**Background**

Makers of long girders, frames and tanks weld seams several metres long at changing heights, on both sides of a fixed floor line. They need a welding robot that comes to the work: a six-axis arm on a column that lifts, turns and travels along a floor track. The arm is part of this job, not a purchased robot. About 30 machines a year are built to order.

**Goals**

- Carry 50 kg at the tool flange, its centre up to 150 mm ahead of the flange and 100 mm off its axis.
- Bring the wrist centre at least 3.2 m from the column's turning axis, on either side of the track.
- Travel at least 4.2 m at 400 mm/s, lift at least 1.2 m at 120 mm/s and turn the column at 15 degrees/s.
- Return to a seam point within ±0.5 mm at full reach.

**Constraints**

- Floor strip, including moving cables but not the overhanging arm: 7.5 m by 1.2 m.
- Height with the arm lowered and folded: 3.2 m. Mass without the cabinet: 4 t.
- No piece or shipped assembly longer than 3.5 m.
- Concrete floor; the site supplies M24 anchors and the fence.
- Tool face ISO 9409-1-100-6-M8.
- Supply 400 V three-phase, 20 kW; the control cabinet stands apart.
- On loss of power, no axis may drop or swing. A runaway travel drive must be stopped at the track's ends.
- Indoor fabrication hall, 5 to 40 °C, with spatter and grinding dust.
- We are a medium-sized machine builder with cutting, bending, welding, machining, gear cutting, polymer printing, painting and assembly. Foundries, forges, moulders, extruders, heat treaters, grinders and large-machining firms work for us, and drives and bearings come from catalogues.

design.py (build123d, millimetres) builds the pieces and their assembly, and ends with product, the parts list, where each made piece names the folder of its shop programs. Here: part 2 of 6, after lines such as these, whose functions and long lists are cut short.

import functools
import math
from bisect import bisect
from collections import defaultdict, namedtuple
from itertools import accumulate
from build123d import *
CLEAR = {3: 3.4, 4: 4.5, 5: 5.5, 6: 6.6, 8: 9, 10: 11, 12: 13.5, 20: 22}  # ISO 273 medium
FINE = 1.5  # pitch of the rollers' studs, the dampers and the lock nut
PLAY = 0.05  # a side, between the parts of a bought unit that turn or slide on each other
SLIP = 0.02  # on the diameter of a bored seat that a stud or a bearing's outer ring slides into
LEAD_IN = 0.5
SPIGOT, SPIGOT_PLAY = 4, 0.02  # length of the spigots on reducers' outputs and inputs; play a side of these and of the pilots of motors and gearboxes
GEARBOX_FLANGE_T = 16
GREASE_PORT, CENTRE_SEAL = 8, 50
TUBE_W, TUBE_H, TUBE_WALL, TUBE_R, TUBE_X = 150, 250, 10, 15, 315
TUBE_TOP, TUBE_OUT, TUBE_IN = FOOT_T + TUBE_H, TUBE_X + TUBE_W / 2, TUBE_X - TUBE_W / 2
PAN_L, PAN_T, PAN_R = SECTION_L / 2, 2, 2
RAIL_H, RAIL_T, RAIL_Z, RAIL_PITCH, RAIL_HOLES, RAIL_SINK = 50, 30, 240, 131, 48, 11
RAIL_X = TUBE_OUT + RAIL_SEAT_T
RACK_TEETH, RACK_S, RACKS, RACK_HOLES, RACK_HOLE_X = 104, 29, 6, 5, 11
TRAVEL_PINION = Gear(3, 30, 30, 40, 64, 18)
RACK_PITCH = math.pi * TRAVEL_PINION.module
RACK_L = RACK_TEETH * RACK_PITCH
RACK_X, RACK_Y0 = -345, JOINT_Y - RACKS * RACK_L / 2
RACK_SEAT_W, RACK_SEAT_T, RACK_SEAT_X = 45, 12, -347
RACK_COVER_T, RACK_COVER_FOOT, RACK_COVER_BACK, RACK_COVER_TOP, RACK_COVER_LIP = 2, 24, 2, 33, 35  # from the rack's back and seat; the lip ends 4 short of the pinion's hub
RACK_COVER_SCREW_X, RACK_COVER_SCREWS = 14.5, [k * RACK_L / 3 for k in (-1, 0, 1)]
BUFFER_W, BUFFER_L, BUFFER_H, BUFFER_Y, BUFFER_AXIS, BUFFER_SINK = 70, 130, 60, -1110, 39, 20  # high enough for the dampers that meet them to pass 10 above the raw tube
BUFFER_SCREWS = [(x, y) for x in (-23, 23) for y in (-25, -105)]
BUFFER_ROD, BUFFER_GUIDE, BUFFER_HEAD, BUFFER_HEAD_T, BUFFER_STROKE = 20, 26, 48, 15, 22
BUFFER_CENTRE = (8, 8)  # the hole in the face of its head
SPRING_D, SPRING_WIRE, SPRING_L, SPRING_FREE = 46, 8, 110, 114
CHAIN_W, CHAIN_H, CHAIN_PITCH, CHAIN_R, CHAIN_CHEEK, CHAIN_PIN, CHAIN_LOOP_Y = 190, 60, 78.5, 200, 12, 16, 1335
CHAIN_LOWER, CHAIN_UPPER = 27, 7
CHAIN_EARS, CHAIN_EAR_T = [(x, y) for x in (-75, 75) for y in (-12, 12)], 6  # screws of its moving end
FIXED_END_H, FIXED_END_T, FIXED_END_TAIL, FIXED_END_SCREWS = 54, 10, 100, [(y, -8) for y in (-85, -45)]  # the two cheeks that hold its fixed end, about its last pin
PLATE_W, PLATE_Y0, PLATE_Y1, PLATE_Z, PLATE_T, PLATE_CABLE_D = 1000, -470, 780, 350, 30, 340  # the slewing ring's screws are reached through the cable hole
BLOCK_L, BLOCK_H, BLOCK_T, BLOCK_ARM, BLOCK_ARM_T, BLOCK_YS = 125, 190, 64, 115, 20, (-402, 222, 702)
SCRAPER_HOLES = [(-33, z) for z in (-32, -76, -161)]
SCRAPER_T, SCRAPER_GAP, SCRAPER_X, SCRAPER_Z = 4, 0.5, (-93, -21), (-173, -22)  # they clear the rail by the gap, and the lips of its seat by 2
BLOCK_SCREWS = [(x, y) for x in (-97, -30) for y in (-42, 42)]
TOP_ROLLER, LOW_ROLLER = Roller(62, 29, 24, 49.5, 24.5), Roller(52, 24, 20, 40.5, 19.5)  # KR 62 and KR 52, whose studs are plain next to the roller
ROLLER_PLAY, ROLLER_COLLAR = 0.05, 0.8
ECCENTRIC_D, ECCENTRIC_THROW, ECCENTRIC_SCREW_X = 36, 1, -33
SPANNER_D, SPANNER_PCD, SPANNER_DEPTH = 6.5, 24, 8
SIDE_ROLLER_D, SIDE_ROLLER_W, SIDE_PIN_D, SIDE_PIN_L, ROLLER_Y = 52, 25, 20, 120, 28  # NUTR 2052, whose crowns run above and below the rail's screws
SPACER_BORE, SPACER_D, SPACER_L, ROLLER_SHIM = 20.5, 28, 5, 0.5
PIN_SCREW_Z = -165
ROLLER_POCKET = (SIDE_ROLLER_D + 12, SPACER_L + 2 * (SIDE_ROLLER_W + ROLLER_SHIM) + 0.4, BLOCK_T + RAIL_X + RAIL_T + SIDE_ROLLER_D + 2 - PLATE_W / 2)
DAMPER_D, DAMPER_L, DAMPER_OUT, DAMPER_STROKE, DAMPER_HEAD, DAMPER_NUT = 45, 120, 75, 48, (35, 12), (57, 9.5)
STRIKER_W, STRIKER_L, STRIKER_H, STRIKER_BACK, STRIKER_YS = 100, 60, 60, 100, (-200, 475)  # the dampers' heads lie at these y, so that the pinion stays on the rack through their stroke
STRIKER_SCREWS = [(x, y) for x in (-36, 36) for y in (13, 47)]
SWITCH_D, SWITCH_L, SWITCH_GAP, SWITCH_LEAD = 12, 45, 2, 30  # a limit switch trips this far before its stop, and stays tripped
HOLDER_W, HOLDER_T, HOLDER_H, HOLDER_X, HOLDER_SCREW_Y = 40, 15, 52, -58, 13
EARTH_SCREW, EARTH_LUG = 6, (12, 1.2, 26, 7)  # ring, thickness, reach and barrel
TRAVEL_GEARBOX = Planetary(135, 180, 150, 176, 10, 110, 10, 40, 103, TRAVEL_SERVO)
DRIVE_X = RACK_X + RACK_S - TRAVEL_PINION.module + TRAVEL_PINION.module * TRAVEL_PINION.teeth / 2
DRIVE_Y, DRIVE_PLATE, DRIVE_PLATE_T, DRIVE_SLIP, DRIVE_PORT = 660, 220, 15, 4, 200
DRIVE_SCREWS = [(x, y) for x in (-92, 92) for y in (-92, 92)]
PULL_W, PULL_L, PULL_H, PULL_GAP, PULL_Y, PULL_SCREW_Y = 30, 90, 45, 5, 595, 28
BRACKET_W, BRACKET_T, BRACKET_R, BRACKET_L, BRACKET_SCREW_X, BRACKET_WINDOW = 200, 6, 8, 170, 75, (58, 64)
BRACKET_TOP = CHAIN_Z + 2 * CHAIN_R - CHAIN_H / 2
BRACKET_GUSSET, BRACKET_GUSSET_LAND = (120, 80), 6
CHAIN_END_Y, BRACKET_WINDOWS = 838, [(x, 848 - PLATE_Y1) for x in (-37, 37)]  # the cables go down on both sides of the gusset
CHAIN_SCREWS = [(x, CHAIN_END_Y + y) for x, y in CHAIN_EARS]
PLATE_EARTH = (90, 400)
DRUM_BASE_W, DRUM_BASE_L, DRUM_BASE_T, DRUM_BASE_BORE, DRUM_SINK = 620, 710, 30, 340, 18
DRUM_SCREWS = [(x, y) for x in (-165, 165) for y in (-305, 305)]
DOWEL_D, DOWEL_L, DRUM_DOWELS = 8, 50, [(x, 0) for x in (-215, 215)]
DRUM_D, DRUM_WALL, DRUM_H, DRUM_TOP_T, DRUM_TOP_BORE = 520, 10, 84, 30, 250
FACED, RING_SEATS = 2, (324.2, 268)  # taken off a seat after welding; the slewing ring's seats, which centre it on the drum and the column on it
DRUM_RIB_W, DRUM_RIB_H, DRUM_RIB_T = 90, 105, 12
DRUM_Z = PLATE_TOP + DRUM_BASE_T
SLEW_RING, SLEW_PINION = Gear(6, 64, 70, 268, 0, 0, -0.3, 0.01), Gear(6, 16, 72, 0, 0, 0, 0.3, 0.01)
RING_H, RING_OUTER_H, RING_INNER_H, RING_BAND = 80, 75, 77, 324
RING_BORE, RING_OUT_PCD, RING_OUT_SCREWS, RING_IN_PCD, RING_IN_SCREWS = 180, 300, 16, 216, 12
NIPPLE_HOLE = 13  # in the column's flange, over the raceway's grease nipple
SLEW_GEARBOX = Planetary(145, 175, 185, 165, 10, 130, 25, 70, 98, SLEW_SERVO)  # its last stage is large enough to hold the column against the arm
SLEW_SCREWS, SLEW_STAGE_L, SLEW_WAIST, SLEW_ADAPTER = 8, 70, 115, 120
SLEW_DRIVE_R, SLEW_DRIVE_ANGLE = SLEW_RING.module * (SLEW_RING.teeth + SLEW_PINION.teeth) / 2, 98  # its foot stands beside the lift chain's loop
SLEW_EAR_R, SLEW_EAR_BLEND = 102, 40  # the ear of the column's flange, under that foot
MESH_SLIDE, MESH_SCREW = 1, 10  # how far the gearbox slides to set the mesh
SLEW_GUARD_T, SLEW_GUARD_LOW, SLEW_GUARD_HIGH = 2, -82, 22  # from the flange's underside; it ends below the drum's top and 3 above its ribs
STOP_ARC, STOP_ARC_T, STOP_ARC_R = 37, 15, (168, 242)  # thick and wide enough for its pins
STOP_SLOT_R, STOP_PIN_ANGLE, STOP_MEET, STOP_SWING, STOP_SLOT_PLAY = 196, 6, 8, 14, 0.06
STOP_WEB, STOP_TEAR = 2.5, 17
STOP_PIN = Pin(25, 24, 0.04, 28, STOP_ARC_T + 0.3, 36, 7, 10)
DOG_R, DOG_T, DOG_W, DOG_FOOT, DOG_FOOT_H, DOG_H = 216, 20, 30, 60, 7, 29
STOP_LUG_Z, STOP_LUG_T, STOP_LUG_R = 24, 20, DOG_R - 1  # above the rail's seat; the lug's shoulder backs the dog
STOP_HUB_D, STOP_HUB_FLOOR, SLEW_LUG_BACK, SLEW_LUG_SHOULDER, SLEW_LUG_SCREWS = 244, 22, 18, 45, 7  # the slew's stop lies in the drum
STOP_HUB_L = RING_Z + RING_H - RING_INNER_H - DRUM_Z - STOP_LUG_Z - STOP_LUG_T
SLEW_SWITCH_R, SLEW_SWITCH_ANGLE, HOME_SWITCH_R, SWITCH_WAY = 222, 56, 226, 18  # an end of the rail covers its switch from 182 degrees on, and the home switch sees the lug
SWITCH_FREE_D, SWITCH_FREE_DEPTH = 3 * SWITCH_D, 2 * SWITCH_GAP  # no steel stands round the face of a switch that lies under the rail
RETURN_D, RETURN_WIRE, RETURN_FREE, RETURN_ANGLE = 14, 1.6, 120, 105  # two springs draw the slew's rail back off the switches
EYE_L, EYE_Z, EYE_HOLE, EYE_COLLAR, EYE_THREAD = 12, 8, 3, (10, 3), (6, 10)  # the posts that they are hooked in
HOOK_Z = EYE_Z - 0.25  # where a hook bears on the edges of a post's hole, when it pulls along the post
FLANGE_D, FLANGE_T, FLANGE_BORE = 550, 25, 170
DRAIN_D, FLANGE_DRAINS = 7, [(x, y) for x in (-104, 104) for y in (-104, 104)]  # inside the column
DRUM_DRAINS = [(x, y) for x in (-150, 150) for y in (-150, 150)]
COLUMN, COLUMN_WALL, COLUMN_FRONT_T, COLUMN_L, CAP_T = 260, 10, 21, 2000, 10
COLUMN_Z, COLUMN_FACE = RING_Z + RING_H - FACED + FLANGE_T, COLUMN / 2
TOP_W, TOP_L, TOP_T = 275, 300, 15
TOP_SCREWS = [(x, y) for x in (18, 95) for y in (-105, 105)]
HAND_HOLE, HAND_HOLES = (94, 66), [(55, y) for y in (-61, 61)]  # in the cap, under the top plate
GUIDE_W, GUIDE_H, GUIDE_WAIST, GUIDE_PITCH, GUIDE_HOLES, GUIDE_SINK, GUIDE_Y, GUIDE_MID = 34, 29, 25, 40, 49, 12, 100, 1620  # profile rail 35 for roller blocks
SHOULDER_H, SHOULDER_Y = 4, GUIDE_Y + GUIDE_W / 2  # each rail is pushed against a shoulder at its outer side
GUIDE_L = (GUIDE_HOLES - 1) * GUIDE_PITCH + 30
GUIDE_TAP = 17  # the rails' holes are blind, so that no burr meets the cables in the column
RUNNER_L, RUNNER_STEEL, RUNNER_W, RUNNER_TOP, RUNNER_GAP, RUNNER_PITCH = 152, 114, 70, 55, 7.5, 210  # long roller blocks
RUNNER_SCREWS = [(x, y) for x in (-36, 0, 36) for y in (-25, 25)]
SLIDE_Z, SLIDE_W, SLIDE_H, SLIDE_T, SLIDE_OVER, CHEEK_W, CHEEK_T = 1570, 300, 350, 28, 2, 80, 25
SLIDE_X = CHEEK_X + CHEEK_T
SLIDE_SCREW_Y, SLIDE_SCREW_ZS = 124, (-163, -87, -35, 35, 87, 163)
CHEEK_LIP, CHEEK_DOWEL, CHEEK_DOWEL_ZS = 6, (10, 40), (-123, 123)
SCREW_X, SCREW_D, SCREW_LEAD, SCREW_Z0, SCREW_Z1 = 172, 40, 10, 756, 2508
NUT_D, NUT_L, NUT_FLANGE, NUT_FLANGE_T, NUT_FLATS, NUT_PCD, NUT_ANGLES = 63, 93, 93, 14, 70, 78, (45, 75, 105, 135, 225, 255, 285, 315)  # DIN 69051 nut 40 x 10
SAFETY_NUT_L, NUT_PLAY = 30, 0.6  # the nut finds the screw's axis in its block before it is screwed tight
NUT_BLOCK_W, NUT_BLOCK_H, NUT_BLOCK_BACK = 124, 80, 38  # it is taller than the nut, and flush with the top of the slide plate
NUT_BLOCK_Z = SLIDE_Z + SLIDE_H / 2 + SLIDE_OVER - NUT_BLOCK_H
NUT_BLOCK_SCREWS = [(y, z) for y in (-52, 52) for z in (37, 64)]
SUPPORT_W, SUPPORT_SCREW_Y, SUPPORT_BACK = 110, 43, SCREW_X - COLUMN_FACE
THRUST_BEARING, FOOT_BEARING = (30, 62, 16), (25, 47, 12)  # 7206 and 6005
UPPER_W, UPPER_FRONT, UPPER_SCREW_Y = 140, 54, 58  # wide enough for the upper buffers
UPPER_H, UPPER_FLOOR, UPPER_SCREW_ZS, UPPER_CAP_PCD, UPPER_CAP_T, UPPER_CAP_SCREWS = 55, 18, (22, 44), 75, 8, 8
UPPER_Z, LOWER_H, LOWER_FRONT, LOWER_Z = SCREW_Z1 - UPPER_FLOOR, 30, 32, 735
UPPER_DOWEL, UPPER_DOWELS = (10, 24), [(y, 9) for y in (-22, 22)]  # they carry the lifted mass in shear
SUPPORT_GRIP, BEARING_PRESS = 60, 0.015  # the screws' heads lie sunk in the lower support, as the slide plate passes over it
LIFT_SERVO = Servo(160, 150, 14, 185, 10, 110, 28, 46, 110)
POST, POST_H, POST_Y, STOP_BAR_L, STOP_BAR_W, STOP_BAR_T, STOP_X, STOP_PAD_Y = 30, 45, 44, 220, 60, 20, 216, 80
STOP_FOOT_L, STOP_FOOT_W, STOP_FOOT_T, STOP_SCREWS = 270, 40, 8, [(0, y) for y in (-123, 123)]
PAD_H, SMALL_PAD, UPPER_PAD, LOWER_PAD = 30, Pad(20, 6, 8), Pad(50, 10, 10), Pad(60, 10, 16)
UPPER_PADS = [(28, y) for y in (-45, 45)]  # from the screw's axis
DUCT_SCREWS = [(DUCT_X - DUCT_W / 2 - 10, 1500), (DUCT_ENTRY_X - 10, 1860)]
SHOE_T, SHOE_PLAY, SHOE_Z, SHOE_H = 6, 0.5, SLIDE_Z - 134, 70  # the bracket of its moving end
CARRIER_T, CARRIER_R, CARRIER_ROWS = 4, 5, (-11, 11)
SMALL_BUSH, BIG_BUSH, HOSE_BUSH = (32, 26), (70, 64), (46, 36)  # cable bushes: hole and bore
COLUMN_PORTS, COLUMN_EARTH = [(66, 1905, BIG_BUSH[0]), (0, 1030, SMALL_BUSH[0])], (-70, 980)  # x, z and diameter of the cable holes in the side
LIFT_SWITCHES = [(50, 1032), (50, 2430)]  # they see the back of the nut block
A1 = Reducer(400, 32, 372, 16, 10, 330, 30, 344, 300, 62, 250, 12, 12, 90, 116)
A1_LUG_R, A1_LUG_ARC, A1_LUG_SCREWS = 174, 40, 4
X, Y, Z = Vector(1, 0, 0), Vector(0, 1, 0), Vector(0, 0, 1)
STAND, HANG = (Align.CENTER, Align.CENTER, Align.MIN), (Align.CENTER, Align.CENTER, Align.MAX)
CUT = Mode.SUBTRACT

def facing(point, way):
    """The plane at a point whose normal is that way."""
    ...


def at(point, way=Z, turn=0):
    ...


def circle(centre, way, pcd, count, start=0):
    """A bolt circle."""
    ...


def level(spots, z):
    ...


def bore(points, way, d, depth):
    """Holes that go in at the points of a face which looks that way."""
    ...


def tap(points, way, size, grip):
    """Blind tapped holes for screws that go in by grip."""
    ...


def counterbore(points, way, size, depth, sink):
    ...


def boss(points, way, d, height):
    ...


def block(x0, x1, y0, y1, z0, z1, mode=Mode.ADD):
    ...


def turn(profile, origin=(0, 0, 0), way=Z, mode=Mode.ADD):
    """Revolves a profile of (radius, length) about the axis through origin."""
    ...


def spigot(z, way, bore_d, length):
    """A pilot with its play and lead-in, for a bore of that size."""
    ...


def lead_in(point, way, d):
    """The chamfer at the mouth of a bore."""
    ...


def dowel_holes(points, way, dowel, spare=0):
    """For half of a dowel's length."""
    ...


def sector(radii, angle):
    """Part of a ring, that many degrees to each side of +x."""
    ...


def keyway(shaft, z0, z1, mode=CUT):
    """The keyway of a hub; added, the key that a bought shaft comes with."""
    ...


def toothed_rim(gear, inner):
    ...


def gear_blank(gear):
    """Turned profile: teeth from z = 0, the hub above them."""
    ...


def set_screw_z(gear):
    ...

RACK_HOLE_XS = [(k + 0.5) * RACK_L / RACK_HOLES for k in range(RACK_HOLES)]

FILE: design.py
def make_rack_seat():
    """Its top is milled after welding, true to the rails' grooves, so that the rack's teeth stand parallel to the pinion's."""
    with BuildPart() as seat:
        block(0, RACKS * RACK_L / 2, -RACK_SEAT_W / 2, RACK_SEAT_W / 2, 0, RACK_SEAT_T)
        bore([(k * RACK_L + x, RACK_SEAT_X - RACK_X - RACK_HOLE_X, RACK_SEAT_T) for k in range(RACKS // 2) for x in RACK_HOLE_XS], Z, 8, RACK_SEAT_T)
        bore([((k + 0.5) * RACK_L + x, RACK_SEAT_X - RACK_X + RACK_COVER_SCREW_X, RACK_SEAT_T) for k in range(RACKS // 2) for x in RACK_COVER_SCREWS], Z, 6, RACK_SEAT_T)
    return seat.part


def make_rack():
    """Along x, its back on y = 0, teeth toward -y; it begins and ends in the middle of a gap."""
    m, lean = TRAVEL_PINION.module, math.tan(math.radians(20))
    root, tip = RACK_PITCH / 4 - 1.25 * m * lean, RACK_PITCH / 4 + m * lean
    tooth = [(root, 2.25 * m), (tip, 0), (RACK_PITCH - tip, 0), (RACK_PITCH - root, 2.25 * m)]
    teeth = [(k * RACK_PITCH + x, y - RACK_S) for k in range(RACK_TEETH) for x, y in tooth]
    with BuildPart() as rack:
        with BuildSketch():
            Polygon((0, 0), (0, 2.25 * m - RACK_S), *teeth, (RACK_L, 2.25 * m - RACK_S), (RACK_L, 0), align=None)
        extrude(amount=RACK_S)
        counterbore([(x, -RACK_HOLE_X, RACK_S) for x in RACK_HOLE_XS], Z, 8, RACK_S, 9)
    return rack.part


def make_rack_cover():
    """Bent sheet, one length for each rack; z runs along the track from its middle, x toward the pinion, y is up."""
    t, foot, back, top, lip = RACK_COVER_T, RACK_COVER_FOOT, RACK_COVER_BACK, RACK_COVER_TOP, RACK_COVER_LIP
    with BuildPart() as cover:
        with BuildSketch() as profile:
            Polygon((-foot, 0), (-back, 0), (-back, top), (lip, top), (lip, top + t), (-back - t, top + t), (-back - t, t), (-foot, t), align=None)
            for radius, bends in ((PAN_R, [(-back - t, t), (-back, top)]), (PAN_R + t, [(-back, 0), (-back - t, top + t)])):
                fillet([v for v in profile.vertices() if (round(v.X), round(v.Y)) in bends], radius)
        extrude(amount=(RACK_L - 1) / 2, both=True)
        bore([(-RACK_COVER_SCREW_X, t, z) for z in RACK_COVER_SCREWS], Y, CLEAR[6], t)
    return cover.part


def make_buffer_block():
    """The spring sits on y = 0."""
    with BuildPart() as piece:
        block(-BUFFER_W / 2, BUFFER_W / 2, -BUFFER_L, 0, 0, BUFFER_H)
        bore([(0, 0, BUFFER_AXIS)], Y, BUFFER_ROD, BUFFER_L)
        counterbore(level(BUFFER_SCREWS, BUFFER_H), Z, 12, BUFFER_H, BUFFER_SINK)
    return piece.part


PLUNGER = [(0, -BUFFER_L), (BUFFER_ROD / 2 - 1, -BUFFER_L), (BUFFER_ROD / 2 - 0.04, 1 - BUFFER_L), (BUFFER_ROD / 2 - 0.04, BUFFER_STROKE), (BUFFER_GUIDE / 2, BUFFER_STROKE), (BUFFER_GUIDE / 2, SPRING_L),
           (BUFFER_HEAD / 2, SPRING_L), (BUFFER_HEAD / 2, SPRING_L + BUFFER_HEAD_T - 2), (BUFFER_HEAD / 2 - 2, SPRING_L + BUFFER_HEAD_T), (0, SPRING_L + BUFFER_HEAD_T)]


def make_buffer_plunger():
    with BuildPart() as plunger:
        turn(PLUNGER)
        tap([(0, 0, -BUFFER_L)], -Z, 8, 14)
        bore([(0, 0, SPRING_L + BUFFER_HEAD_T)], Z, *BUFFER_CENTRE)
    return plunger.part


def make_buffer_spring():
    with BuildPart() as spring:
        Cylinder(SPRING_D / 2, SPRING_L, align=STAND)
        Cylinder(SPRING_D / 2 - SPRING_WIRE, SPRING_L, align=STAND, mode=CUT)
    return spring.part


def make_energy_chain():
    """Links of two cheeks and two cross bars, about the centre of the loop."""
    # Of its 42 links, 3,218 lie between the pins of its two ends. With the fixed end at mid travel, the ends of the buffers' strokes take 3,046.
    bend = round(math.pi * CHAIN_R / CHAIN_PITCH)
    pins = [(-k * CHAIN_PITCH, -CHAIN_R) for k in range(CHAIN_LOWER, 0, -1)]
    pins += [(CHAIN_R * math.sin(math.pi * k / bend), -CHAIN_R * math.cos(math.pi * k / bend)) for k in range(bend + 1)]
    pins += [(-k * CHAIN_PITCH, CHAIN_R) for k in range(1, CHAIN_UPPER + 1)]
    links = [Location(((a[0] + b[0]) / 2, (a[1] + b[1]) / 2), math.degrees(math.atan2(b[1] - a[1], b[0] - a[0]))) for a, b in zip(pins, pins[1:])]
    edge = [(4 - CHAIN_PITCH / 2, CHAIN_H / 2 - 9), (12 - CHAIN_PITCH / 2, CHAIN_H / 2), (CHAIN_PITCH / 2 - 12, CHAIN_H / 2), (CHAIN_PITCH / 2 - 4, CHAIN_H / 2 - 9)]
    outer, inner = ([tuple((link * Pos(x, side * y)).position)[:2] for link in links for x, y in (edge if side < 0 else [edge[1], edge[2], (CHAIN_PITCH / 2 - 8, edge[0][1] - 5)])] for side in (-1, 1))
    with BuildSketch(Plane.YZ) as cheek:
        Polygon(*outer, *inner[::-1], align=None)
        with Locations(*pins[1:-1]):
            Circle(CHAIN_PIN / 2, mode=CUT)
    with BuildPart() as chain:
        for x in (-CHAIN_W / 2, CHAIN_W / 2 - CHAIN_CHEEK):
            add(Solid.extrude(Pos(x, 0, 0) * cheek.sketch.face(), X * CHAIN_CHEEK))
        with Locations(*[Plane.YZ.location * link * Pos(0, side * (CHAIN_H / 2 - 11)) for side, left_open in ((-1, 1), (1, 2)) for link in links[:-left_open]]):
            Box(30, 4, CHAIN_W - CHAIN_CHEEK)
        middle, z = CHAIN_END_Y - CHAIN_LOOP_Y, CHAIN_R - CHAIN_H / 2
        for side in (-1, 1):
            block(side * 67, side * (CHAIN_W / 2 - CHAIN_CHEEK), middle - 22, middle + 22, z, z + CHAIN_EAR_T)
        bore([(x, middle + y, z) for x, y in CHAIN_EARS], -Z, CLEAR[6], CHAIN_EAR_T)
    return chain.part


def make_fixed_end():
    """A cheek of the chain's fixed end, screwed to the tray's wall; the last link's pin snaps into its bore."""
    with BuildPart() as cheek:
        with BuildSketch():
            Circle(FIXED_END_H / 2)
            Rectangle(FIXED_END_TAIL, FIXED_END_H, align=(Align.MAX, Align.CENTER))
            Circle(CHAIN_PIN / 2, mode=CUT)
        extrude(amount=FIXED_END_T / 2, both=True)
        bore(level(FIXED_END_SCREWS, FIXED_END_T / 2), Z, 6, FIXED_END_T)
    return cheek.part


# ================================================================ carriage
BLOCK_PLACES = [at((side * PLATE_W / 2, y, PLATE_Z), Z, 90 - 90 * side) for side in (1, -1) for y in BLOCK_YS]
STRIKER_PLACES = [at((TUBE_X, y, PLATE_Z), Z, angle) * Pos(0, STRIKER_BACK) for y, angle in zip(STRIKER_YS, (0, 180))]
HOLDER_PLACES = [Pos(TUBE_X + HOLDER_X, y + way * (SPRING_L + BUFFER_HEAD_T + SWITCH_LEAD), PLATE_Z) for y, way in zip(STRIKER_YS, (-1, 1))]
HOLDER_SCREWS = [(0, y) for y in (-HOLDER_SCREW_Y, HOLDER_SCREW_Y)]
BUFFER_BELOW = TUBE_TOP + BUFFER_AXIS - PLATE_Z
PULL_X = DRIVE_X - DRIVE_PLATE / 2 - PULL_GAP - PULL_W / 2
PULL_SCREWS = [(PULL_X, PULL_Y + y) for y in (-PULL_SCREW_Y, PULL_SCREW_Y)]
SLEW_STOP = at((0, 0, DRUM_Z), Z, -90)
SLEW_SWITCHES = [(SLEW_STOP * Rot(0, 0, angle) * Pos(r, 0)).position for r, angle in ((SLEW_SWITCH_R, SLEW_SWITCH_ANGLE), (SLEW_SWITCH_R, -SLEW_SWITCH_ANGLE), (HOME_SWITCH_R, 180))]
RAIL_BELOW = RAIL_Z - PLATE_Z
SIDE_ROLLER_AT = (RAIL_X + RAIL_T + ROLLER_PLAY + SIDE_ROLLER_D / 2 - PLATE_W / 2, ROLLER_Y)
TOP_ROLLER_AT = (-BLOCK_T, -ROLLER_Y, RAIL_BELOW + (RAIL_H + TOP_ROLLER[0]) / 2)
LOW_ROLLER_AT = (-BLOCK_T, -ROLLER_Y, RAIL_BELOW - ROLLER_PLAY - (RAIL_H + LOW_ROLLER[0]) / 2)
ECCENTRIC_AT = (-BLOCK_T, -ROLLER_Y - ECCENTRIC_THROW, LOW_ROLLER_AT[2])


def spots(places, points):
    """Points of a piece, for each of its copies."""
    return [(place * Pos(*point)).position for place in places for point in points]


def make_carriage_plate():
    with BuildPart() as plate:
        with BuildSketch() as outline:
            with Locations((0, (PLATE_Y0 + PLATE_Y1) / 2)):
                Rectangle(PLATE_W, PLATE_Y1 - PLATE_Y0)
            chamfer(outline.vertices(), 5)
            Circle(PLATE_CABLE_D / 2, mode=CUT)
            with Locations((DRIVE_X, DRIVE_Y)):
                Circle(DRIVE_PORT / 2, mode=CUT)
        extrude(amount=PLATE_T)
        counterbore([(p.X, p.Y, PLATE_T) for p in spots(BLOCK_PLACES, BLOCK_SCREWS)], Z, 12, PLATE_T, 13)
        bore(level(DRUM_SCREWS, PLATE_T), Z, 20, PLATE_T)
        bore(level(DRUM_DOWELS, PLATE_T), Z, DOWEL_D, PLATE_T)
        bore([(p.X, p.Y, PLATE_T) for p in SLEW_SWITCHES], Z, SWITCH_WAY, PLATE_T)
        bore([(DRIVE_X + x, DRIVE_Y + y, PLATE_T) for x, y in DRIVE_SCREWS], Z, 12, PLATE_T)
        bore(level(PULL_SCREWS, PLATE_T), Z, 10, PLATE_T)
        tap([(p.X, p.Y, 0) for p in spots(STRIKER_PLACES, STRIKER_SCREWS)], -Z, 12, 17)
        tap([(p.X, p.Y, 0) for p in spots(HOLDER_PLACES, HOLDER_SCREWS)] + [(*PLATE_EARTH, 0)], -Z, 6, 11)
        tap([(x, PLATE_Y1, PLATE_T / 2) for x in (-BRACKET_SCREW_X, BRACKET_SCREW_X)], Y, 10, 14)
    return plate.part


def make_roller_block():
    """Hangs from the edge of the carriage plate, at the origin. It slides on its four screws to set the side rollers."""
    with BuildPart() as piece:
        block(-BLOCK_T, 0, -BLOCK_L / 2, BLOCK_L / 2, -BLOCK_H, 0)
        block(-BLOCK_ARM, 0, -BLOCK_L / 2, BLOCK_L / 2, -BLOCK_ARM_T, 0)
        with BuildSketch(facing((-BLOCK_T, ROLLER_Y, RAIL_BELOW), -X)):  # pocket of the side rollers
            RectangleRounded(*ROLLER_POCKET[:2], 7.5)
        extrude(amount=-ROLLER_POCKET[2], mode=CUT)
        bore([(*SIDE_ROLLER_AT, -BLOCK_H)], -Z, SIDE_PIN_D, SIDE_PIN_L + 5)
        bore([(0, ROLLER_Y, PIN_SCREW_Z)], X, 8, -SIDE_ROLLER_AT[0])
        bore([TOP_ROLLER_AT], -X, TOP_ROLLER.stud, BLOCK_T)
        bore([TOP_ROLLER_AT], -X, TOP_ROLLER.stud + SLIP, TOP_ROLLER.plain)
        bore([ECCENTRIC_AT], -X, ECCENTRIC_D, BLOCK_T)
        bore([(ECCENTRIC_SCREW_X, -BLOCK_L / 2, ECCENTRIC_AT[2])], -Y, 8, BLOCK_L / 2 + ECCENTRIC_AT[1])
        bore([(x, y, 0) for x, y in BLOCK_SCREWS if x < -BLOCK_T], Z, 12, BLOCK_ARM_T)
        tap([(x, y, 0) for x, y in BLOCK_SCREWS if x > -BLOCK_T], Z, 12, 18)
        for side, holes in ((-1, SCRAPER_HOLES[:2]), (1, SCRAPER_HOLES)):
            tap([(x, side * BLOCK_L / 2, z) for x, z in holes], side * Y, 6, 6)
    return piece.part


ECCENTRIC_R = ECCENTRIC_D / 2 - 0.015
ECCENTRIC = [(0, 0), (ECCENTRIC_R - LEAD_IN, 0), (ECCENTRIC_R, LEAD_IN), (ECCENTRIC_R, BLOCK_T), (0, BLOCK_T)]


def make_roller_eccentric():
    """Turned by a pin spanner from outside the block, it lifts the low roller to the rail; a set screw then locks it."""
    with BuildPart() as sleeve:
        turn(ECCENTRIC)
        bore([(ECCENTRIC_THROW, 0, BLOCK_T)], Z, LOW_ROLLER.stud, LOW_ROLLER.length + 4 * FINE)
        bore([(ECCENTRIC_THROW, 0, BLOCK_T)], Z, LOW_ROLLER.stud + SLIP, LOW_ROLLER.plain)
        bore(circle((0, 0, 0), -Z, SPANNER_PCD, 2), -Z, SPANNER_D, SPANNER_DEPTH)
    return sleeve.part


def make_rail_scraper():
    """Lies on an end of a roller block, in the block's own coordinates. Where its third hole has no screw, a key reaches the eccentric's set screw through it."""
    half = SCRAPER_T / 2
    with BuildPart() as scraper:
        block(*SCRAPER_X, -half, half, *SCRAPER_Z)
        block(SCRAPER_X[0], RAIL_X + RAIL_T - PLATE_W / 2 + SCRAPER_GAP, -half, half, RAIL_BELOW - RAIL_H / 2 - SCRAPER_GAP, RAIL_BELOW + RAIL_H / 2 + SCRAPER_GAP, CUT)
        bore([(x, half, z) for x, z in SCRAPER_HOLES], Y, CLEAR[6], SCRAPER_T)
    return scraper.part


def make_roller_spacer():
    return make_ring(SPACER_BORE, SPACER_D, SPACER_L)


def make_cam_follower(roller):
    (d, width, stud, length, plain), c = roller, ROLLER_COLLAR
    with BuildPart() as follower:
        turn([(0, -length), (stud / 2 - 1, -length), (stud / 2, 1 - length), (stud / 2, 0), (stud * 0.8, 0), (stud * 0.8, c), (d / 2 - 1, c), (d / 2, c + 1), (d / 2, width + c - 1), (d / 2 - 1, width + c), (0, width + c)])
        with BuildSketch(Plane.XY.offset(width + c)):
            RegularPolygon(7, 6, major_radius=False)
        extrude(amount=-10, mode=CUT)
    return follower.part


def make_ring(inner, outer, length):
    """Shells, washers, pins, switches and nuts of plain outline."""
    with BuildPart() as ring:
        Cylinder(outer / 2, length, align=STAND)
        if inner:
            Cylinder(inner / 2, length, align=STAND, mode=CUT)
    return ring.part


def make_dowel(size):
    """ISO 2338."""
    with BuildPart() as pin:
        Cylinder(size[0] / 2, size[1], align=STAND)
        chamfer(pin.edges().filter_by(GeomType.CIRCLE), size[0] / 10)
    return pin.part


def make_pull_dowel():
    with BuildPart() as pin:
        Cylinder(SIDE_PIN_D / 2, SIDE_PIN_L, align=STAND)
        bore([(0, 0, 0)], -Z, 10, 28)
    return pin.part


def make_striker():
    """Holds a damper between two lock nuts; its face y = 0 looks at the buffer."""
    with BuildPart() as striker:
        block(-STRIKER_W / 2, STRIKER_W / 2, 0, STRIKER_L, -STRIKER_H, 0)
        counterbore(level(STRIKER_SCREWS, -STRIKER_H), -Z, 12, STRIKER_H, 15)
        bore([(0, 0, BUFFER_BELOW)], -Y, DAMPER_D + 0.5, STRIKER_L)
    return striker.part


def damper_rod(play, stroke=0):
    """About the face of its head, which looks along +z; with a stroke, the room that rod and piston sweep."""
    piston = -DAMPER_OUT - 20
    return [(0, piston - 12 - stroke), (15 + play, piston - 12 - stroke), (15 + play, piston), (7 + play, piston), (7 + play, -DAMPER_HEAD[1]), (0, -DAMPER_HEAD[1])]


def make_damper_body():
    with BuildPart() as damper:
        boss([(0, 0, -DAMPER_OUT)], -Z, DAMPER_D, DAMPER_L)
        turn(damper_rod(PLAY, DAMPER_STROKE), mode=CUT)
    return damper.part


def make_damper_rod():
    with BuildPart() as rod:
        turn(damper_rod(0))
        Cylinder(DAMPER_HEAD[0] / 2, DAMPER_HEAD[1], align=HANG)
    return rod.part


def make_switch_holder():
    """Hangs under the carriage plate; its switch looks at the side of a buffer block."""
    with BuildPart() as holder:
        Box(HOLDER_T, HOLDER_W, HOLDER_H, align=HANG)
        bore(level(HOLDER_SCREWS, 0), Z, CLEAR[6], HOLDER_H)
        bore([(HOLDER_T / 2, 0, BUFFER_BELOW)], X, SWITCH_D, HOLDER_T)
    return holder.part


def make_earth_lug():
    """Ring terminal; its barrel points along +x."""
    ring, t, reach, barrel = EARTH_LUG
    with BuildPart() as lug:
        Cylinder(ring / 2, t, align=STAND)
        block(0, reach - 10, -barrel / 2, barrel / 2, 0, t)
        boss([(reach - 12, 0, barrel / 2 + 0.2)], X, barrel, 12)
        bore([(0, 0, t)], Z, EARTH_SCREW + 0.4, t)
    return lug.part


def make_cable_bush(bush, length=10):
    """Pushed into its hole along -z, up to its rim."""
    r, inner = bush[0] / 2, bush[1] / 2
    with BuildPart() as grommet:
        turn([(inner, -length), (r + 0.2, -length), (r + 0.2, 0), (r + 2.5, 0), (r + 2.5, 2), (inner, 2)])
    return grommet.part


def make_drive_plate():
    """Its four corner holes are oversize, to set the pinion's backlash."""
    with BuildPart() as plate:
        with BuildSketch():
            RectangleRounded(DRIVE_PLATE, DRIVE_PLATE, 6)
        extrude(amount=DRIVE_PLATE_T)
        bore([(0, 0, DRIVE_PLATE_T)], Z, TRAVEL_GEARBOX.pilot, DRIVE_PLATE_T)
        bore(level(DRIVE_SCREWS, DRIVE_PLATE_T), Z, 12 + DRIVE_SLIP, DRIVE_PLATE_T)
        bore(circle((0, 0, DRIVE_PLATE_T), Z, TRAVEL_GEARBOX.pcd, 4, 45), Z, CLEAR[TRAVEL_GEARBOX.screw], DRIVE_PLATE_T)
        tap([(-DRIVE_PLATE / 2, PULL_Y - DRIVE_Y, DRIVE_PLATE_T / 2)], -X, 8, 15)
    return plate.part


def make_pull_block():
    with BuildPart() as piece:
        Box(PULL_W, PULL_L, PULL_H, align=STAND)
        bore([(0, y, PULL_H) for y in (-PULL_SCREW_Y, PULL_SCREW_Y)], Z, CLEAR[10], PULL_H)
        bore([(-PULL_W / 2, 0, DRIVE_PLATE_T / 2)], -X, CLEAR[8], PULL_W)
    return piece.part


BRACKET_H = BRACKET_TOP - PLATE_Z


def make_chain_bracket():
    """The shelf's top is z = 0; the leg's outer face, y = 0, lies on the carriage's rear edge."""
    with BuildPart() as bracket:
        with BuildSketch(Plane.YZ):
            with Locations((BRACKET_L, -BRACKET_H)):
                RectangleRounded(2 * BRACKET_L, 2 * BRACKET_H, BRACKET_R + BRACKET_T)
                RectangleRounded(2 * (BRACKET_L - BRACKET_T), 2 * (BRACKET_H - BRACKET_T), BRACKET_R, mode=CUT)
            Rectangle(2 * BRACKET_L, 2 * BRACKET_H, mode=Mode.INTERSECT)
        extrude(amount=BRACKET_W / 2, both=True)
        with BuildSketch(Plane.XY):
            with Locations(*BRACKET_WINDOWS):
                RectangleRounded(*BRACKET_WINDOW, 10)
        extrude(amount=-BRACKET_T, mode=CUT)
        bore([(x, y - PLATE_Y1, 0) for x, y in CHAIN_SCREWS], Z, 6, BRACKET_T)
        bore([(x, BRACKET_T, PLATE_T / 2 - BRACKET_H) for x in (-BRACKET_SCREW_X, BRACKET_SCREW_X)], Y, CLEAR[10], BRACKET_T)
    return bracket.part


def make_bracket_gusset():
    """Its corner is cut off for the bracket's bend; x runs along the shelf, y down the leg."""
    (length, height), land = BRACKET_GUSSET, BRACKET_GUSSET_LAND
    with BuildPart() as gusset:
        with BuildSketch():
            Polygon((0, BRACKET_R), (BRACKET_R, 0), (length, 0), (length, land), (land, height), (0, height), align=None)
        extrude(amount=BRACKET_T)
    return gusset.part


def make_gear(gear, set_screw=0, flange=None):
    blank, core = gear_blank(gear), gear.module * (gear.teeth / 2 - 1.25) - 1
    with BuildPart() as wheel:
        turn([(min(r, core), z) for r, z in blank])
        if set_screw:
            keyway(gear.bore, 0, gear.face + gear.hub_length)
            bore([(0, gear.hub / 2, set_screw_z(gear))], Y, set_screw, gear.hub / 2)
        if flange:
            bore(circle((0, 0, gear.face), Z, flange.pcd, 6), Z, CLEAR[flange.screw], gear.face)
        add(toothed_rim(gear, core))
    return wheel.part


# ================================================================ trailing stops, about their axis; the dog stands on +x
STOP_PINS = [(Rot(0, 0, side * STOP_PIN_ANGLE) * Pos(STOP_SLOT_R, 0)).position for side in (-1, 1)]
STOP_MID_R, STOP_END_R = sum(STOP_ARC_R) / 2, (STOP_ARC_R[1] - STOP_ARC_R[0]) / 2
RAIL_TIPS, RETURN_POSTS = ([(Rot(0, 0, side * angle) * Pos(STOP_MID_R, 0)).position for side in (-1, 1)] for angle in (STOP_ARC, RETURN_ANGLE))
RAIL_EYES = [at(tip + Z * EYE_Z, (post - tip).normalized()) * Pos(0, 0, STOP_END_R) for tip, post in zip(RAIL_TIPS, RETURN_POSTS)]
RETURN_L = round((RETURN_POSTS[0] - RAIL_TIPS[0]).length - STOP_END_R - HOOK_Z, 2)


def arc_slot(radius, angle, width):
    """Round-ended, that many degrees to each side of +x."""
    with BuildSketch() as slot:
        SlotArc(Edge.make_circle(radius, start_angle=-angle, end_angle=angle), width)
    return slot.sketch


def stop_outline():
    return arc_slot(STOP_MID_R, STOP_ARC, 2 * STOP_END_R)


def stop_slot(beyond=0):
    return arc_slot(STOP_SLOT_R, STOP_PIN_ANGLE + STOP_SWING + beyond, STOP_PIN.collar + STOP_SLOT_PLAY)


def make_stop_rail(sprung=False):
    """Slides on two pins when the lug pushes its dog, until an end of its slot meets one of them."""
    with BuildPart() as rail:
        extrude(stop_outline(), STOP_ARC_T, dir=Z)
        extrude(stop_slot(), STOP_ARC_T, dir=Z, mode=CUT)
        extrude(Pos(0, 0, STOP_WEB) * stop_slot(STOP_TEAR), STOP_ARC_T, dir=Z, mode=CUT)
        for eye in RAIL_EYES * sprung:
            tap([eye.position], Plane(eye).z_dir, *EYE_THREAD)
    return rail.part


def make_stop_dog():
    """Stands on its foot, y = 0, which is bevelled and welded through."""
    half = [(DOG_FOOT / 2, 0), (DOG_FOOT / 2, 2), (DOG_W / 2, DOG_FOOT_H), (DOG_W / 2, DOG_H)]
    with BuildPart() as dog:
        with BuildSketch():
            Polygon(*half, *[(-x, y) for x, y in half[::-1]], align=None)
        extrude(amount=DOG_T)
    return dog.part


SHANK_R, COLLAR_R, PIN_TOP = (STOP_PIN.shank + STOP_PIN.press) / 2, STOP_PIN.collar / 2, STOP_PIN.collar_l + STOP_PIN.head_t
STOP_PIN_PROFILE = [(0, -STOP_PIN.length), (SHANK_R - LEAD_IN, -STOP_PIN.length), (SHANK_R, 2 * LEAD_IN - STOP_PIN.length), (SHANK_R, 0), (COLLAR_R, 0), (COLLAR_R, STOP_PIN.collar_l),
                    (STOP_PIN.head / 2, STOP_PIN.collar_l), (STOP_PIN.head / 2, PIN_TOP - 1), (STOP_PIN.head / 2 - 1, PIN_TOP), (0, PIN_TOP)]


def make_stop_pin():
    """Pressed in up to its collar, on z = 0; after a crash it is drawn by the thread in its head."""
    with BuildPart() as pin:
        turn(STOP_PIN_PROFILE)
        tap([(0, 0, PIN_TOP)], Z, STOP_PIN.thread, 12)
    return pin.part


def lug_finger():
    """Its flanks lie flat on the dog when they meet it."""
    meet = math.radians(STOP_MEET)
    half = [(x, x * math.tan(meet) - DOG_W / 2 / math.cos(meet)) for x in (STOP_LUG_R - 10, DOG_R + DOG_T)]
    with BuildSketch() as finger:
        Polygon(*[(x, -y) for x, y in half], *half[::-1], align=None)
    return finger.sketch


A1_LUG_HOLES = [(Rot(0, 0, (k - (A1_LUG_SCREWS - 1) / 2) * 360 / A1.screws) * Pos(A1.pcd / 2, 0, STOP_LUG_T)).position for k in range(A1_LUG_SCREWS)]
SLEW_LUG_HOLES = [(Rot(0, 0, (k - (SLEW_LUG_SCREWS - 1) / 2) * 360 / RING_IN_SCREWS) * Pos(RING_IN_PCD / 2, 0)).position for k in range(SLEW_LUG_SCREWS)]


def make_a1_stop_lug():
    """Lies under the A1 reducer's rim, on four of its screws."""
    with BuildPart() as lug:
        with BuildSketch() as outline:
            add(sector((A1_LUG_R, STOP_LUG_R), A1_LUG_ARC))
            fillet(outline.vertices(), 4)
            add(lug_finger())
        extrude(amount=STOP_LUG_T)
        counterbore(A1_LUG_HOLES, Z, A1.screw, STOP_LUG_T, A1.screw)
    return lug.part


def make_slew_stop_lug():
    """It is open to one side, so that it passes the bore of the drum's base."""
    half = [(-SLEW_LUG_BACK, STOP_HUB_D / 2), (STOP_HUB_D / 4, STOP_HUB_D / 2), (STOP_LUG_R + 10, SLEW_LUG_SHOULDER)]
    with BuildPart() as lug:
        with BuildSketch() as outline:
            Polygon(*[(x, -y) for x, y in half], *half[::-1], align=None)
            Circle(STOP_LUG_R, mode=Mode.INTERSECT)
            Circle(FLANGE_BORE / 2, mode=CUT)
            fillet(outline.vertices().group_by(Axis.X)[0], 4)
            add(lug_finger())
        extrude(amount=STOP_LUG_T)
        bore(SLEW_LUG_HOLES, -Z, CLEAR[12], STOP_LUG_T)
    return lug.part


HUB_SPIGOT_R = RING_BORE / 2 - SPIGOT_PLAY
STOP_HUB = [(FLANGE_BORE / 2, SPIGOT), (HUB_SPIGOT_R - LEAD_IN, SPIGOT), (HUB_SPIGOT_R, SPIGOT - LEAD_IN), (HUB_SPIGOT_R, 0), (STOP_HUB_D / 2, 0), (STOP_HUB_D / 2, -STOP_HUB_L), (FLANGE_BORE / 2, -STOP_HUB_L)]


def make_slew_stop_hub():
    """Hangs under the slewing ring's inner ring, z = 0, on its screws, and carries the lug down into the drum."""
    with BuildPart() as hub:
        turn(STOP_HUB)
        counterbore(circle((0, 0, -STOP_HUB_L), -Z, RING_IN_PCD, RING_IN_SCREWS, 15), -Z, 12, STOP_HUB_L, STOP_HUB_L - STOP_HUB_FLOOR)
        tap([p - Z * STOP_HUB_L for p in SLEW_LUG_HOLES], -Z, 12, 20)
    return hub.part

def make_spring_post():
    """Its shoulder seats on z = 0."""
    size, length = EYE_THREAD
    with BuildPart() as post:
        Cylinder(size / 2, length, align=HANG)
        Cylinder(size / 2, EYE_L, align=STAND)
        boss([(0, 0, 0)], Z, *EYE_COLLAR)
        bore([(size / 2, 0, EYE_Z)], X, EYE_HOLE, size)
    return post.part


def make_return_spring():
    room = EYE_COLLAR[0] / 2
    with BuildPart() as spring:
        add(make_ring(RETURN_D - 2 * RETURN_WIRE, RETURN_D, RETURN_L))
        block(-room, room, -RETURN_D, RETURN_D, RETURN_L - room, RETURN_L, CUT)
    return spring.part


# ================================================================ slew drum
def make_drum_base():
    on_top = lambda points: [(p.X, p.Y, DRUM_BASE_T) for p in points]
    with BuildPart() as plate:
        with BuildSketch() as outline:
            Rectangle(DRUM_BASE_W, DRUM_BASE_L)
            chamfer(outline.vertices(), 15)
            Circle(DRUM_BASE_BORE / 2, mode=CUT)
        extrude(amount=DRUM_BASE_T)
        counterbore(level(DRUM_SCREWS, DRUM_BASE_T), Z, 20, DRUM_BASE_T, DRUM_SINK)
        bore(level(DRUM_DOWELS, DRUM_BASE_T), Z, DOWEL_D + 0.1, DRUM_BASE_T)
        bore(on_top(spots([SLEW_STOP], STOP_PINS)), Z, STOP_PIN.shank, DRUM_BASE_T)
        tap(on_top(spots([SLEW_STOP], RETURN_POSTS)), Z, *EYE_THREAD)
        bore(on_top(SLEW_SWITCHES), Z, SWITCH_D, DRUM_BASE_T)
        bore(on_top(SLEW_SWITCHES[:2]), Z, SWITCH_FREE_D, SWITCH_FREE_DEPTH)
    return plate.part


def make_drum_shell():
    return make_ring(DRUM_D - 2 * DRUM_WALL, DRUM_D, DRUM_H)


def make_drum_rib():
    with BuildPart() as rib:
        with BuildSketch():
            Polygon((0, 0), (DRUM_RIB_W, 0), (DRUM_RIB_W, 10), (10, DRUM_RIB_H), (0, DRUM_RIB_H), align=None)
        extrude(amount=DRUM_RIB_T)
    return rib.part


def make_drum_top():
    with BuildPart() as plate:
        with BuildSketch():
            Circle(DRUM_D / 2)
            Circle(DRUM_TOP_BORE / 2, mode=CUT)
        extrude(amount=DRUM_TOP_T)
        bore([(0, 0, DRUM_TOP_T)], Z, RING_SEATS[0], FACED)
        bore(level(DRUM_DRAINS, DRUM_TOP_T), Z, DRAIN_D, DRUM_TOP_T)
        bore(circle((0, 0, DRUM_TOP_T), Z, RING_OUT_PCD, RING_OUT_SCREWS), Z, CLEAR[12], DRUM_TOP_T)
    return plate.part


def race(radius, z, size):
    return [(radius, z - size), (radius + size, z), (radius, z + size)]


def make_slewing_ring_gear():
    """Its teeth run behind the slew guard, and are greased from below, at the pinion."""
    inner, band, teeth_z = SLEW_RING.bore / 2, RING_BAND / 2, RING_OUTER_H - SLEW_RING.face
    with BuildPart() as ring:
        turn([(band, 0), (inner, 0), *race(inner, RING_H / 2, 8), (inner, RING_OUTER_H), (band, RING_OUTER_H)])
        tap(circle((0, 0, 0), -Z, RING_OUT_PCD, RING_OUT_SCREWS), -Z, 12, 20)
        bore([(0, RING_OUT_PCD / 2, RING_OUTER_H)], Z, GREASE_PORT, 2)  # the raceway's flush grease nipple
        add(Pos(0, 0, teeth_z) * toothed_rim(SLEW_RING, band))
    return ring.part


def make_slewing_ring_inner():
    low, outer = RING_H - RING_INNER_H, SLEW_RING.bore / 2 - PLAY
    with BuildPart() as ring:
        turn([(RING_BORE / 2, low), (outer, low), *race(outer, RING_H / 2, 8), (outer, RING_H), (RING_BORE / 2, RING_H)])
        bore(circle((0, 0, RING_H), Z, RING_IN_PCD, RING_IN_SCREWS, 15), Z, CLEAR[12], RING_INNER_H)
    return ring.part


def make_slew_gearbox():
    """A slewing drive: its nose holds the taper roller bearings of the overhung pinion, and its foot seats on z = 0."""
    box = SLEW_GEARBOX
    with BuildPart() as housing:
        spigot(0, -Z, box.pilot, box.nose)
        turn([(0, 0), (box.flange / 2, 0), (box.flange / 2, GEARBOX_FLANGE_T), (box.body / 2, GEARBOX_FLANGE_T), (box.body / 2, SLEW_STAGE_L), (SLEW_WAIST / 2, SLEW_STAGE_L + 6), (SLEW_WAIST / 2, box.length - 1), (0, box.length - 1)])
        motor_adapter(box, SLEW_ADAPTER)
        bore(circle((0, 0, 0), -Z, box.pcd, SLEW_SCREWS, 180 / SLEW_SCREWS), -Z, CLEAR[box.screw], GEARBOX_FLANGE_T)
    return housing.part


def make_slew_output():
    """The gearbox's output, with the pinion cut on it."""
    root, end = SLEW_PINION.module * (SLEW_PINION.teeth / 2 - 1.25), -SLEW_GEARBOX.shaft_length
    with BuildPart() as output:
        turn([(0, end), (root, end), (root, end + SLEW_PINION.face), (SLEW_GEARBOX.shaft / 2, end + SLEW_PINION.face), *planetary_output(SLEW_GEARBOX, 0)[2:]])
        add(Pos(0, 0, end) * toothed_rim(SLEW_PINION, root))
    return output.part


# ================================================================ column and lift
GUIDE_HOLE_ZS = [(k - (GUIDE_HOLES - 1) / 2) * GUIDE_PITCH for k in range(GUIDE_HOLES)]
UPPER_SCREWS = [(y, z) for y in (-UPPER_SCREW_Y, UPPER_SCREW_Y) for z in UPPER_SCREW_ZS]
LOWER_SCREWS = [(y, LOWER_H / 2) for y in (-SUPPORT_SCREW_Y, SUPPORT_SCREW_Y)]
TOP_PORT = (26, 0, SMALL_BUSH[0])  # x, y and diameter of the lift motor's cable hole


SLEW_DRIVE = Rot(0, 0, SLEW_DRIVE_ANGLE) * Pos(SLEW_DRIVE_R, 0)
MESH_WAY = Plane(SLEW_DRIVE).x_dir
SLEW_GUARD_SEATS = [Rot(0, 0, SLEW_DRIVE_ANGLE + angle) * at((FLANGE_D / 2, 0, FLANGE_T / 2), X) for angle in (40, 110, 180, 250, 320)]


def flange_outline(grow=0):
    """A disc with an ear, which two arcs blend into it."""
    disc, ear = FLANGE_D / 2 + SLEW_EAR_BLEND, SLEW_EAR_R + SLEW_EAR_BLEND
    angle = math.degrees(math.acos((disc ** 2 + SLEW_DRIVE_R ** 2 - ear ** 2) / (2 * disc * SLEW_DRIVE_R)))
    blends = [(Rot(0, 0, SLEW_DRIVE_ANGLE + side * angle) * Pos(disc, 0)).position for side in (-1, 1)]
    with BuildSketch() as outline:
        Polygon((0, 0), blends[0], SLEW_DRIVE.position, blends[1], align=None)
        with Locations(*blends):
            Circle(SLEW_EAR_BLEND - grow, mode=CUT)
        Circle(FLANGE_D / 2 + grow)
        with Locations(SLEW_DRIVE):
            Circle(SLEW_EAR_R + grow)
        Circle(FLANGE_BORE / 2, mode=CUT)
    return outline.sketch


def mesh_slot():
    with BuildSketch() as slot:
        with Locations(SLEW_DRIVE):
            SlotCenterToCenter(MESH_SLIDE, SLEW_GEARBOX.pilot)
    return slot.sketch


def make_column_flange():
    """The slew gearbox's nose slides in a slot, and a set screw in the rim pushes it into mesh."""
    with BuildPart() as plate:
        extrude(flange_outline(), FLANGE_T, dir=Z)
        extrude(mesh_slot(), FLANGE_T, dir=Z, mode=CUT)
        bore([(SLEW_DRIVE * Pos(SLEW_EAR_R, 0, FLANGE_T / 2)).position], MESH_WAY, MESH_SCREW, SLEW_EAR_R)
        for seat in map(Plane, SLEW_GUARD_SEATS):
            tap([seat.origin], seat.z_dir, 6, 10)
        bore([(-RING_OUT_PCD / 2, 0, FLANGE_T)], Z, NIPPLE_HOLE, FLANGE_T)
        bore([(STOP_X + x, y, FLANGE_T) for x, y in STOP_SCREWS], Z, 10, FLANGE_T)
        bore(level(FLANGE_DRAINS, FLANGE_T), Z, DRAIN_D, FLANGE_T)
        bore([(0, 0, 0)], -Z, RING_SEATS[1], FACED)
        bore(spots([SLEW_DRIVE], circle((0, 0, 0), -Z, SLEW_GEARBOX.pcd, SLEW_SCREWS, 180 / SLEW_SCREWS)), -Z, SLEW_GEARBOX.screw, FLANGE_T)
        bore(circle((0, 0, FLANGE_T), Z, RING_IN_PCD, RING_IN_SCREWS, 15), Z, 12, FLANGE_T)
    return plate.part


def make_slew_guard():
    """A skirt rolled from strip, its ends welded together; it lies round the flange's rim, with a hole for the mesh set screw."""
    t, height = SLEW_GUARD_T, SLEW_GUARD_HIGH - SLEW_GUARD_LOW
    with BuildPart() as guard:
        extrude(Pos(0, 0, SLEW_GUARD_LOW) * flange_outline(t), height, dir=Z)
        extrude(Pos(0, 0, SLEW_GUARD_LOW) * flange_outline(), height, dir=Z, mode=CUT)
        bore([(SLEW_DRIVE * Pos(SLEW_EAR_R + t, 0, FLANGE_T / 2)).position], MESH_WAY, MESH_SCREW + 2, 2 * t)
        for seat in map(Plane, SLEW_GUARD_SEATS):
            bore([seat.origin + seat.z_dir * t], seat.z_dir, CLEAR[6], 2 * t)
    return guard.part


def make_column_front():
    """The thick wall that carries rails and screw; y runs up from its foot, and its face is milled after welding."""
    face = lambda holes, z0: [(y, z0 + z - COLUMN_Z, COLUMN_FRONT_T) for y, z in holes]
    with BuildPart() as plate:
        block(-COLUMN_FACE, COLUMN_FACE, 0, COLUMN_L, 0, COLUMN_FRONT_T + SHOULDER_H)
        block(-SHOULDER_Y, SHOULDER_Y, 0, COLUMN_L, COLUMN_FRONT_T, COLUMN_FRONT_T + SHOULDER_H, CUT)
        bore(face(UPPER_DOWELS, UPPER_Z), Z, UPPER_DOWEL[0], COLUMN_FRONT_T)
        bore(face([(y, z) for y in (-GUIDE_Y, GUIDE_Y) for z in GUIDE_HOLE_ZS], GUIDE_MID), Z, 8, GUIDE_TAP)
        bore(face(UPPER_SCREWS, UPPER_Z) + face(LOWER_SCREWS, LOWER_Z), Z, 10, COLUMN_FRONT_T)
        bore(face(LIFT_SWITCHES, 0), Z, SWITCH_D, COLUMN_FRONT_T)
    return plate.part


def make_column_side(ports):
    """y runs up from its foot; the side toward the cable chain has the ports."""
    with BuildPart() as plate:
        block(-COLUMN_FACE, COLUMN_FACE - COLUMN_FRONT_T, 0, COLUMN_L, 0, COLUMN_WALL)
        if ports:
            for x, z, d in COLUMN_PORTS + [(x, z, 6) for x, z in (*DUCT_SCREWS, COLUMN_EARTH)]:
                bore([(x, z - COLUMN_Z, COLUMN_WALL)], Z, d, COLUMN_WALL)
    return plate.part


def make_column_back():
    with BuildPart() as plate:
        block(COLUMN_WALL - COLUMN_FACE, COLUMN_FACE - COLUMN_WALL, 0, COLUMN_L, 0, COLUMN_WALL)
    return plate.part


def make_column_cap():
    """With the top plate off, a hand reaches the upper switch through it. The cables that hang in the column are tied to the bridge between its hand holes."""
    with BuildPart() as cap:
        with BuildSketch():
            RectangleRounded(COLUMN, COLUMN, 3)
            with Locations(TOP_PORT[:2]):
                Circle(TOP_PORT[2] / 2 + 3, mode=CUT)
            with Locations(*HAND_HOLES):
                RectangleRounded(*HAND_HOLE, 15, mode=CUT)
        extrude(amount=CAP_T)
        bore(level(TOP_SCREWS, CAP_T), Z, 10, CAP_T)
    return cap.part


def make_top_plate():
    """It is shifted on its screws until the motor is in line with the ball screw."""
    with BuildPart() as plate:
        with BuildSketch():
            with Locations((TOP_W / 2, 0)):
                RectangleRounded(TOP_W, TOP_L, 6)
        extrude(amount=TOP_T)
        bore([(SCREW_X, 0, TOP_T)], Z, LIFT_SERVO.pilot, TOP_T)
        bore(circle((SCREW_X, 0, TOP_T), Z, LIFT_SERVO.pcd, 4, 45), Z, LIFT_SERVO.screw, TOP_T)
        bore([(*TOP_PORT[:2], TOP_T)], Z, TOP_PORT[2], TOP_T)
        bore(level(TOP_SCREWS, TOP_T), Z, CLEAR[10], TOP_T)
    return plate.part


def make_stop_foot():
    with BuildPart() as foot:
        Box(STOP_FOOT_W, STOP_FOOT_L, STOP_FOOT_T, align=STAND)
        bore(level(STOP_SCREWS, STOP_FOOT_T), Z, CLEAR[10], STOP_FOOT_T)
    return foot.part


def make_stop_post():
    with BuildPart() as post:
        Box(POST, POST, POST_H, align=STAND)
    return post.part


def make_stop_bar():
    with BuildPart() as bar:
        Box(STOP_BAR_W, STOP_BAR_L, STOP_BAR_T, align=STAND)
        bore([(0, y, STOP_BAR_T) for y in (-STOP_PAD_Y, STOP_PAD_Y)], Z, LOWER_PAD.stud, STOP_BAR_T)
    return bar.part


def make_rubber_buffer(size):
    d, stud, length = size
    with BuildPart() as buffer:
        turn([(0, -length), (stud / 2, -length), (stud / 2, 0), (d / 2, 0), (d / 2, PAD_H - 2), (d / 2 - 2, PAD_H), (0, PAD_H)])
    return buffer.part


def guide_profile(play):
    w, waist = GUIDE_W / 2 + play, GUIDE_WAIST / 2 + play
    half = [(w, 0), (w, 8), (waist, 12), (waist, 17), (w, 21), (w, GUIDE_H + play)]
    return half + [(-y, z) for y, z in half[::-1]]


def make_guide_rail():
    with BuildPart() as rail:
        with BuildSketch(Plane.YZ):
            Polygon(*guide_profile(0), align=None)
        extrude(amount=GUIDE_L / 2, both=True)
        bore([(x, 0, GUIDE_H) for x in GUIDE_HOLE_ZS], Z, CLEAR[8], GUIDE_H)
        bore([(x, 0, GUIDE_H) for x in GUIDE_HOLE_ZS], Z, 14, GUIDE_SINK)
    return rail.part


def make_guide_block():
    with BuildPart() as runner:
        block(-RUNNER_STEEL / 2, RUNNER_STEEL / 2, -RUNNER_W / 2, RUNNER_W / 2, RUNNER_GAP, RUNNER_TOP)
        block(-RUNNER_L / 2, RUNNER_L / 2, 1 - RUNNER_W / 2, RUNNER_W / 2 - 1, RUNNER_GAP, RUNNER_TOP - 2)
        with BuildSketch(Plane.YZ):
            Polygon(*guide_profile(PLAY), align=None)
        extrude(amount=RUNNER_L, both=True, mode=CUT)
        tap(level(RUNNER_SCREWS, RUNNER_TOP), Z, 8, 10)
    return runner.part


CHEEK_SCREWS = [(z + x, y) for z in (-RUNNER_PITCH / 2, RUNNER_PITCH / 2) for x, y in RUNNER_SCREWS]


def make_slide_cheek():
    """Joins two guide blocks, which lie against its lip; x runs up the column, y outward from the rail. Both its faces are milled."""
    with BuildPart() as cheek:
        block(-SLIDE_H / 2, SLIDE_H / 2, -RUNNER_W / 2, CHEEK_W - RUNNER_W / 2, 0, CHEEK_T)
        block(-SLIDE_H / 2, SLIDE_H / 2, RUNNER_W / 2, CHEEK_W - RUNNER_W / 2, -CHEEK_LIP, 0)
        bore([(z, SLIDE_SCREW_Y - GUIDE_Y, CHEEK_T) for z in CHEEK_DOWEL_ZS], Z, CHEEK_DOWEL[0], CHEEK_T)
        counterbore(level(CHEEK_SCREWS, CHEEK_T), Z, 8, CHEEK_T, 10)
        bore([(z, SLIDE_SCREW_Y - GUIDE_Y, CHEEK_T) for z in SLIDE_SCREW_ZS], Z, 12, CHEEK_T)
    return cheek.part


SLIDE_SCREWS = [(y, z) for y in (-SLIDE_SCREW_Y, SLIDE_SCREW_Y) for z in SLIDE_SCREW_ZS]
SLIDE_DOWELS = [(y, z) for y in (-SLIDE_SCREW_Y, SLIDE_SCREW_Y) for z in CHEEK_DOWEL_ZS]
SLIDE_NUT_SCREWS = [(y, NUT_BLOCK_Z + z - SLIDE_Z) for y, z in NUT_BLOCK_SCREWS]


def make_slide_plate():
    """Its dowel holes are reamed through into the cheeks once the slide runs freely."""
    with BuildPart() as plate:
        with BuildSketch():
            RectangleRounded(SLIDE_W, SLIDE_H + 2 * SLIDE_OVER, 4)
        extrude(amount=SLIDE_T)
        counterbore(level(SLIDE_SCREWS, SLIDE_T), Z, 12, SLIDE_T, 13)
        counterbore(level(SLIDE_NUT_SCREWS, SLIDE_T), Z, 10, SLIDE_T, 11)
        bore(level(SLIDE_DOWELS, SLIDE_T), Z, CHEEK_DOWEL[0], SLIDE_T)
        tap([(SLIDE_W / 2, SHOE_Z - SLIDE_Z + z, SLIDE_T / 2) for z in CARRIER_ROWS], X, 8, 12)
    return plate.part


NUT_SCREWS = [(at((0, 0, 0), Z, a) * Pos(NUT_PCD / 2, 0)).position for a in NUT_ANGLES]


def make_nut_block():
    """Sits on the ball nut's flange."""
    with BuildPart() as piece:
        block(-NUT_BLOCK_BACK, SLIDE_X - SCREW_X, -NUT_BLOCK_W / 2, NUT_BLOCK_W / 2, 0, NUT_BLOCK_H)
        bore([(0, 0, 0)], -Z, NUT_D + NUT_PLAY, NUT_BLOCK_H)
        tap(NUT_SCREWS, -Z, 8, 11)
        tap([(SLIDE_X - SCREW_X, y, z) for y, z in NUT_BLOCK_SCREWS], X, 10, 18)
    return piece.part


def make_upper_support():
    """The screw hangs on two angular-contact bearings that sit on its floor."""
    with BuildPart() as piece:
        block(-SUPPORT_BACK, UPPER_FRONT, -UPPER_W / 2, UPPER_W / 2, 0, UPPER_H)
        bore([(0, 0, UPPER_H)], Z, THRUST_BEARING[1] - 9, UPPER_H)
        bore([(0, 0, UPPER_H)], Z, THRUST_BEARING[1] + SLIP, UPPER_H - UPPER_FLOOR)
        lead_in((0, 0, UPPER_H), Z, THRUST_BEARING[1] + SLIP)
        dowel_holes([(-SUPPORT_BACK, y, z) for y, z in UPPER_DOWELS], -X, UPPER_DOWEL, 2)
        counterbore([(UPPER_FRONT, y, z) for y, z in UPPER_SCREWS], X, 10, SUPPORT_BACK + UPPER_FRONT, SUPPORT_BACK + UPPER_FRONT - SUPPORT_GRIP)
        tap(circle((0, 0, UPPER_H), Z, UPPER_CAP_PCD, UPPER_CAP_SCREWS, 180 / UPPER_CAP_SCREWS), Z, 5, 8)
        tap(level(UPPER_PADS, 0), -Z, UPPER_PAD.stud, UPPER_PAD.stud_length)
    return piece.part
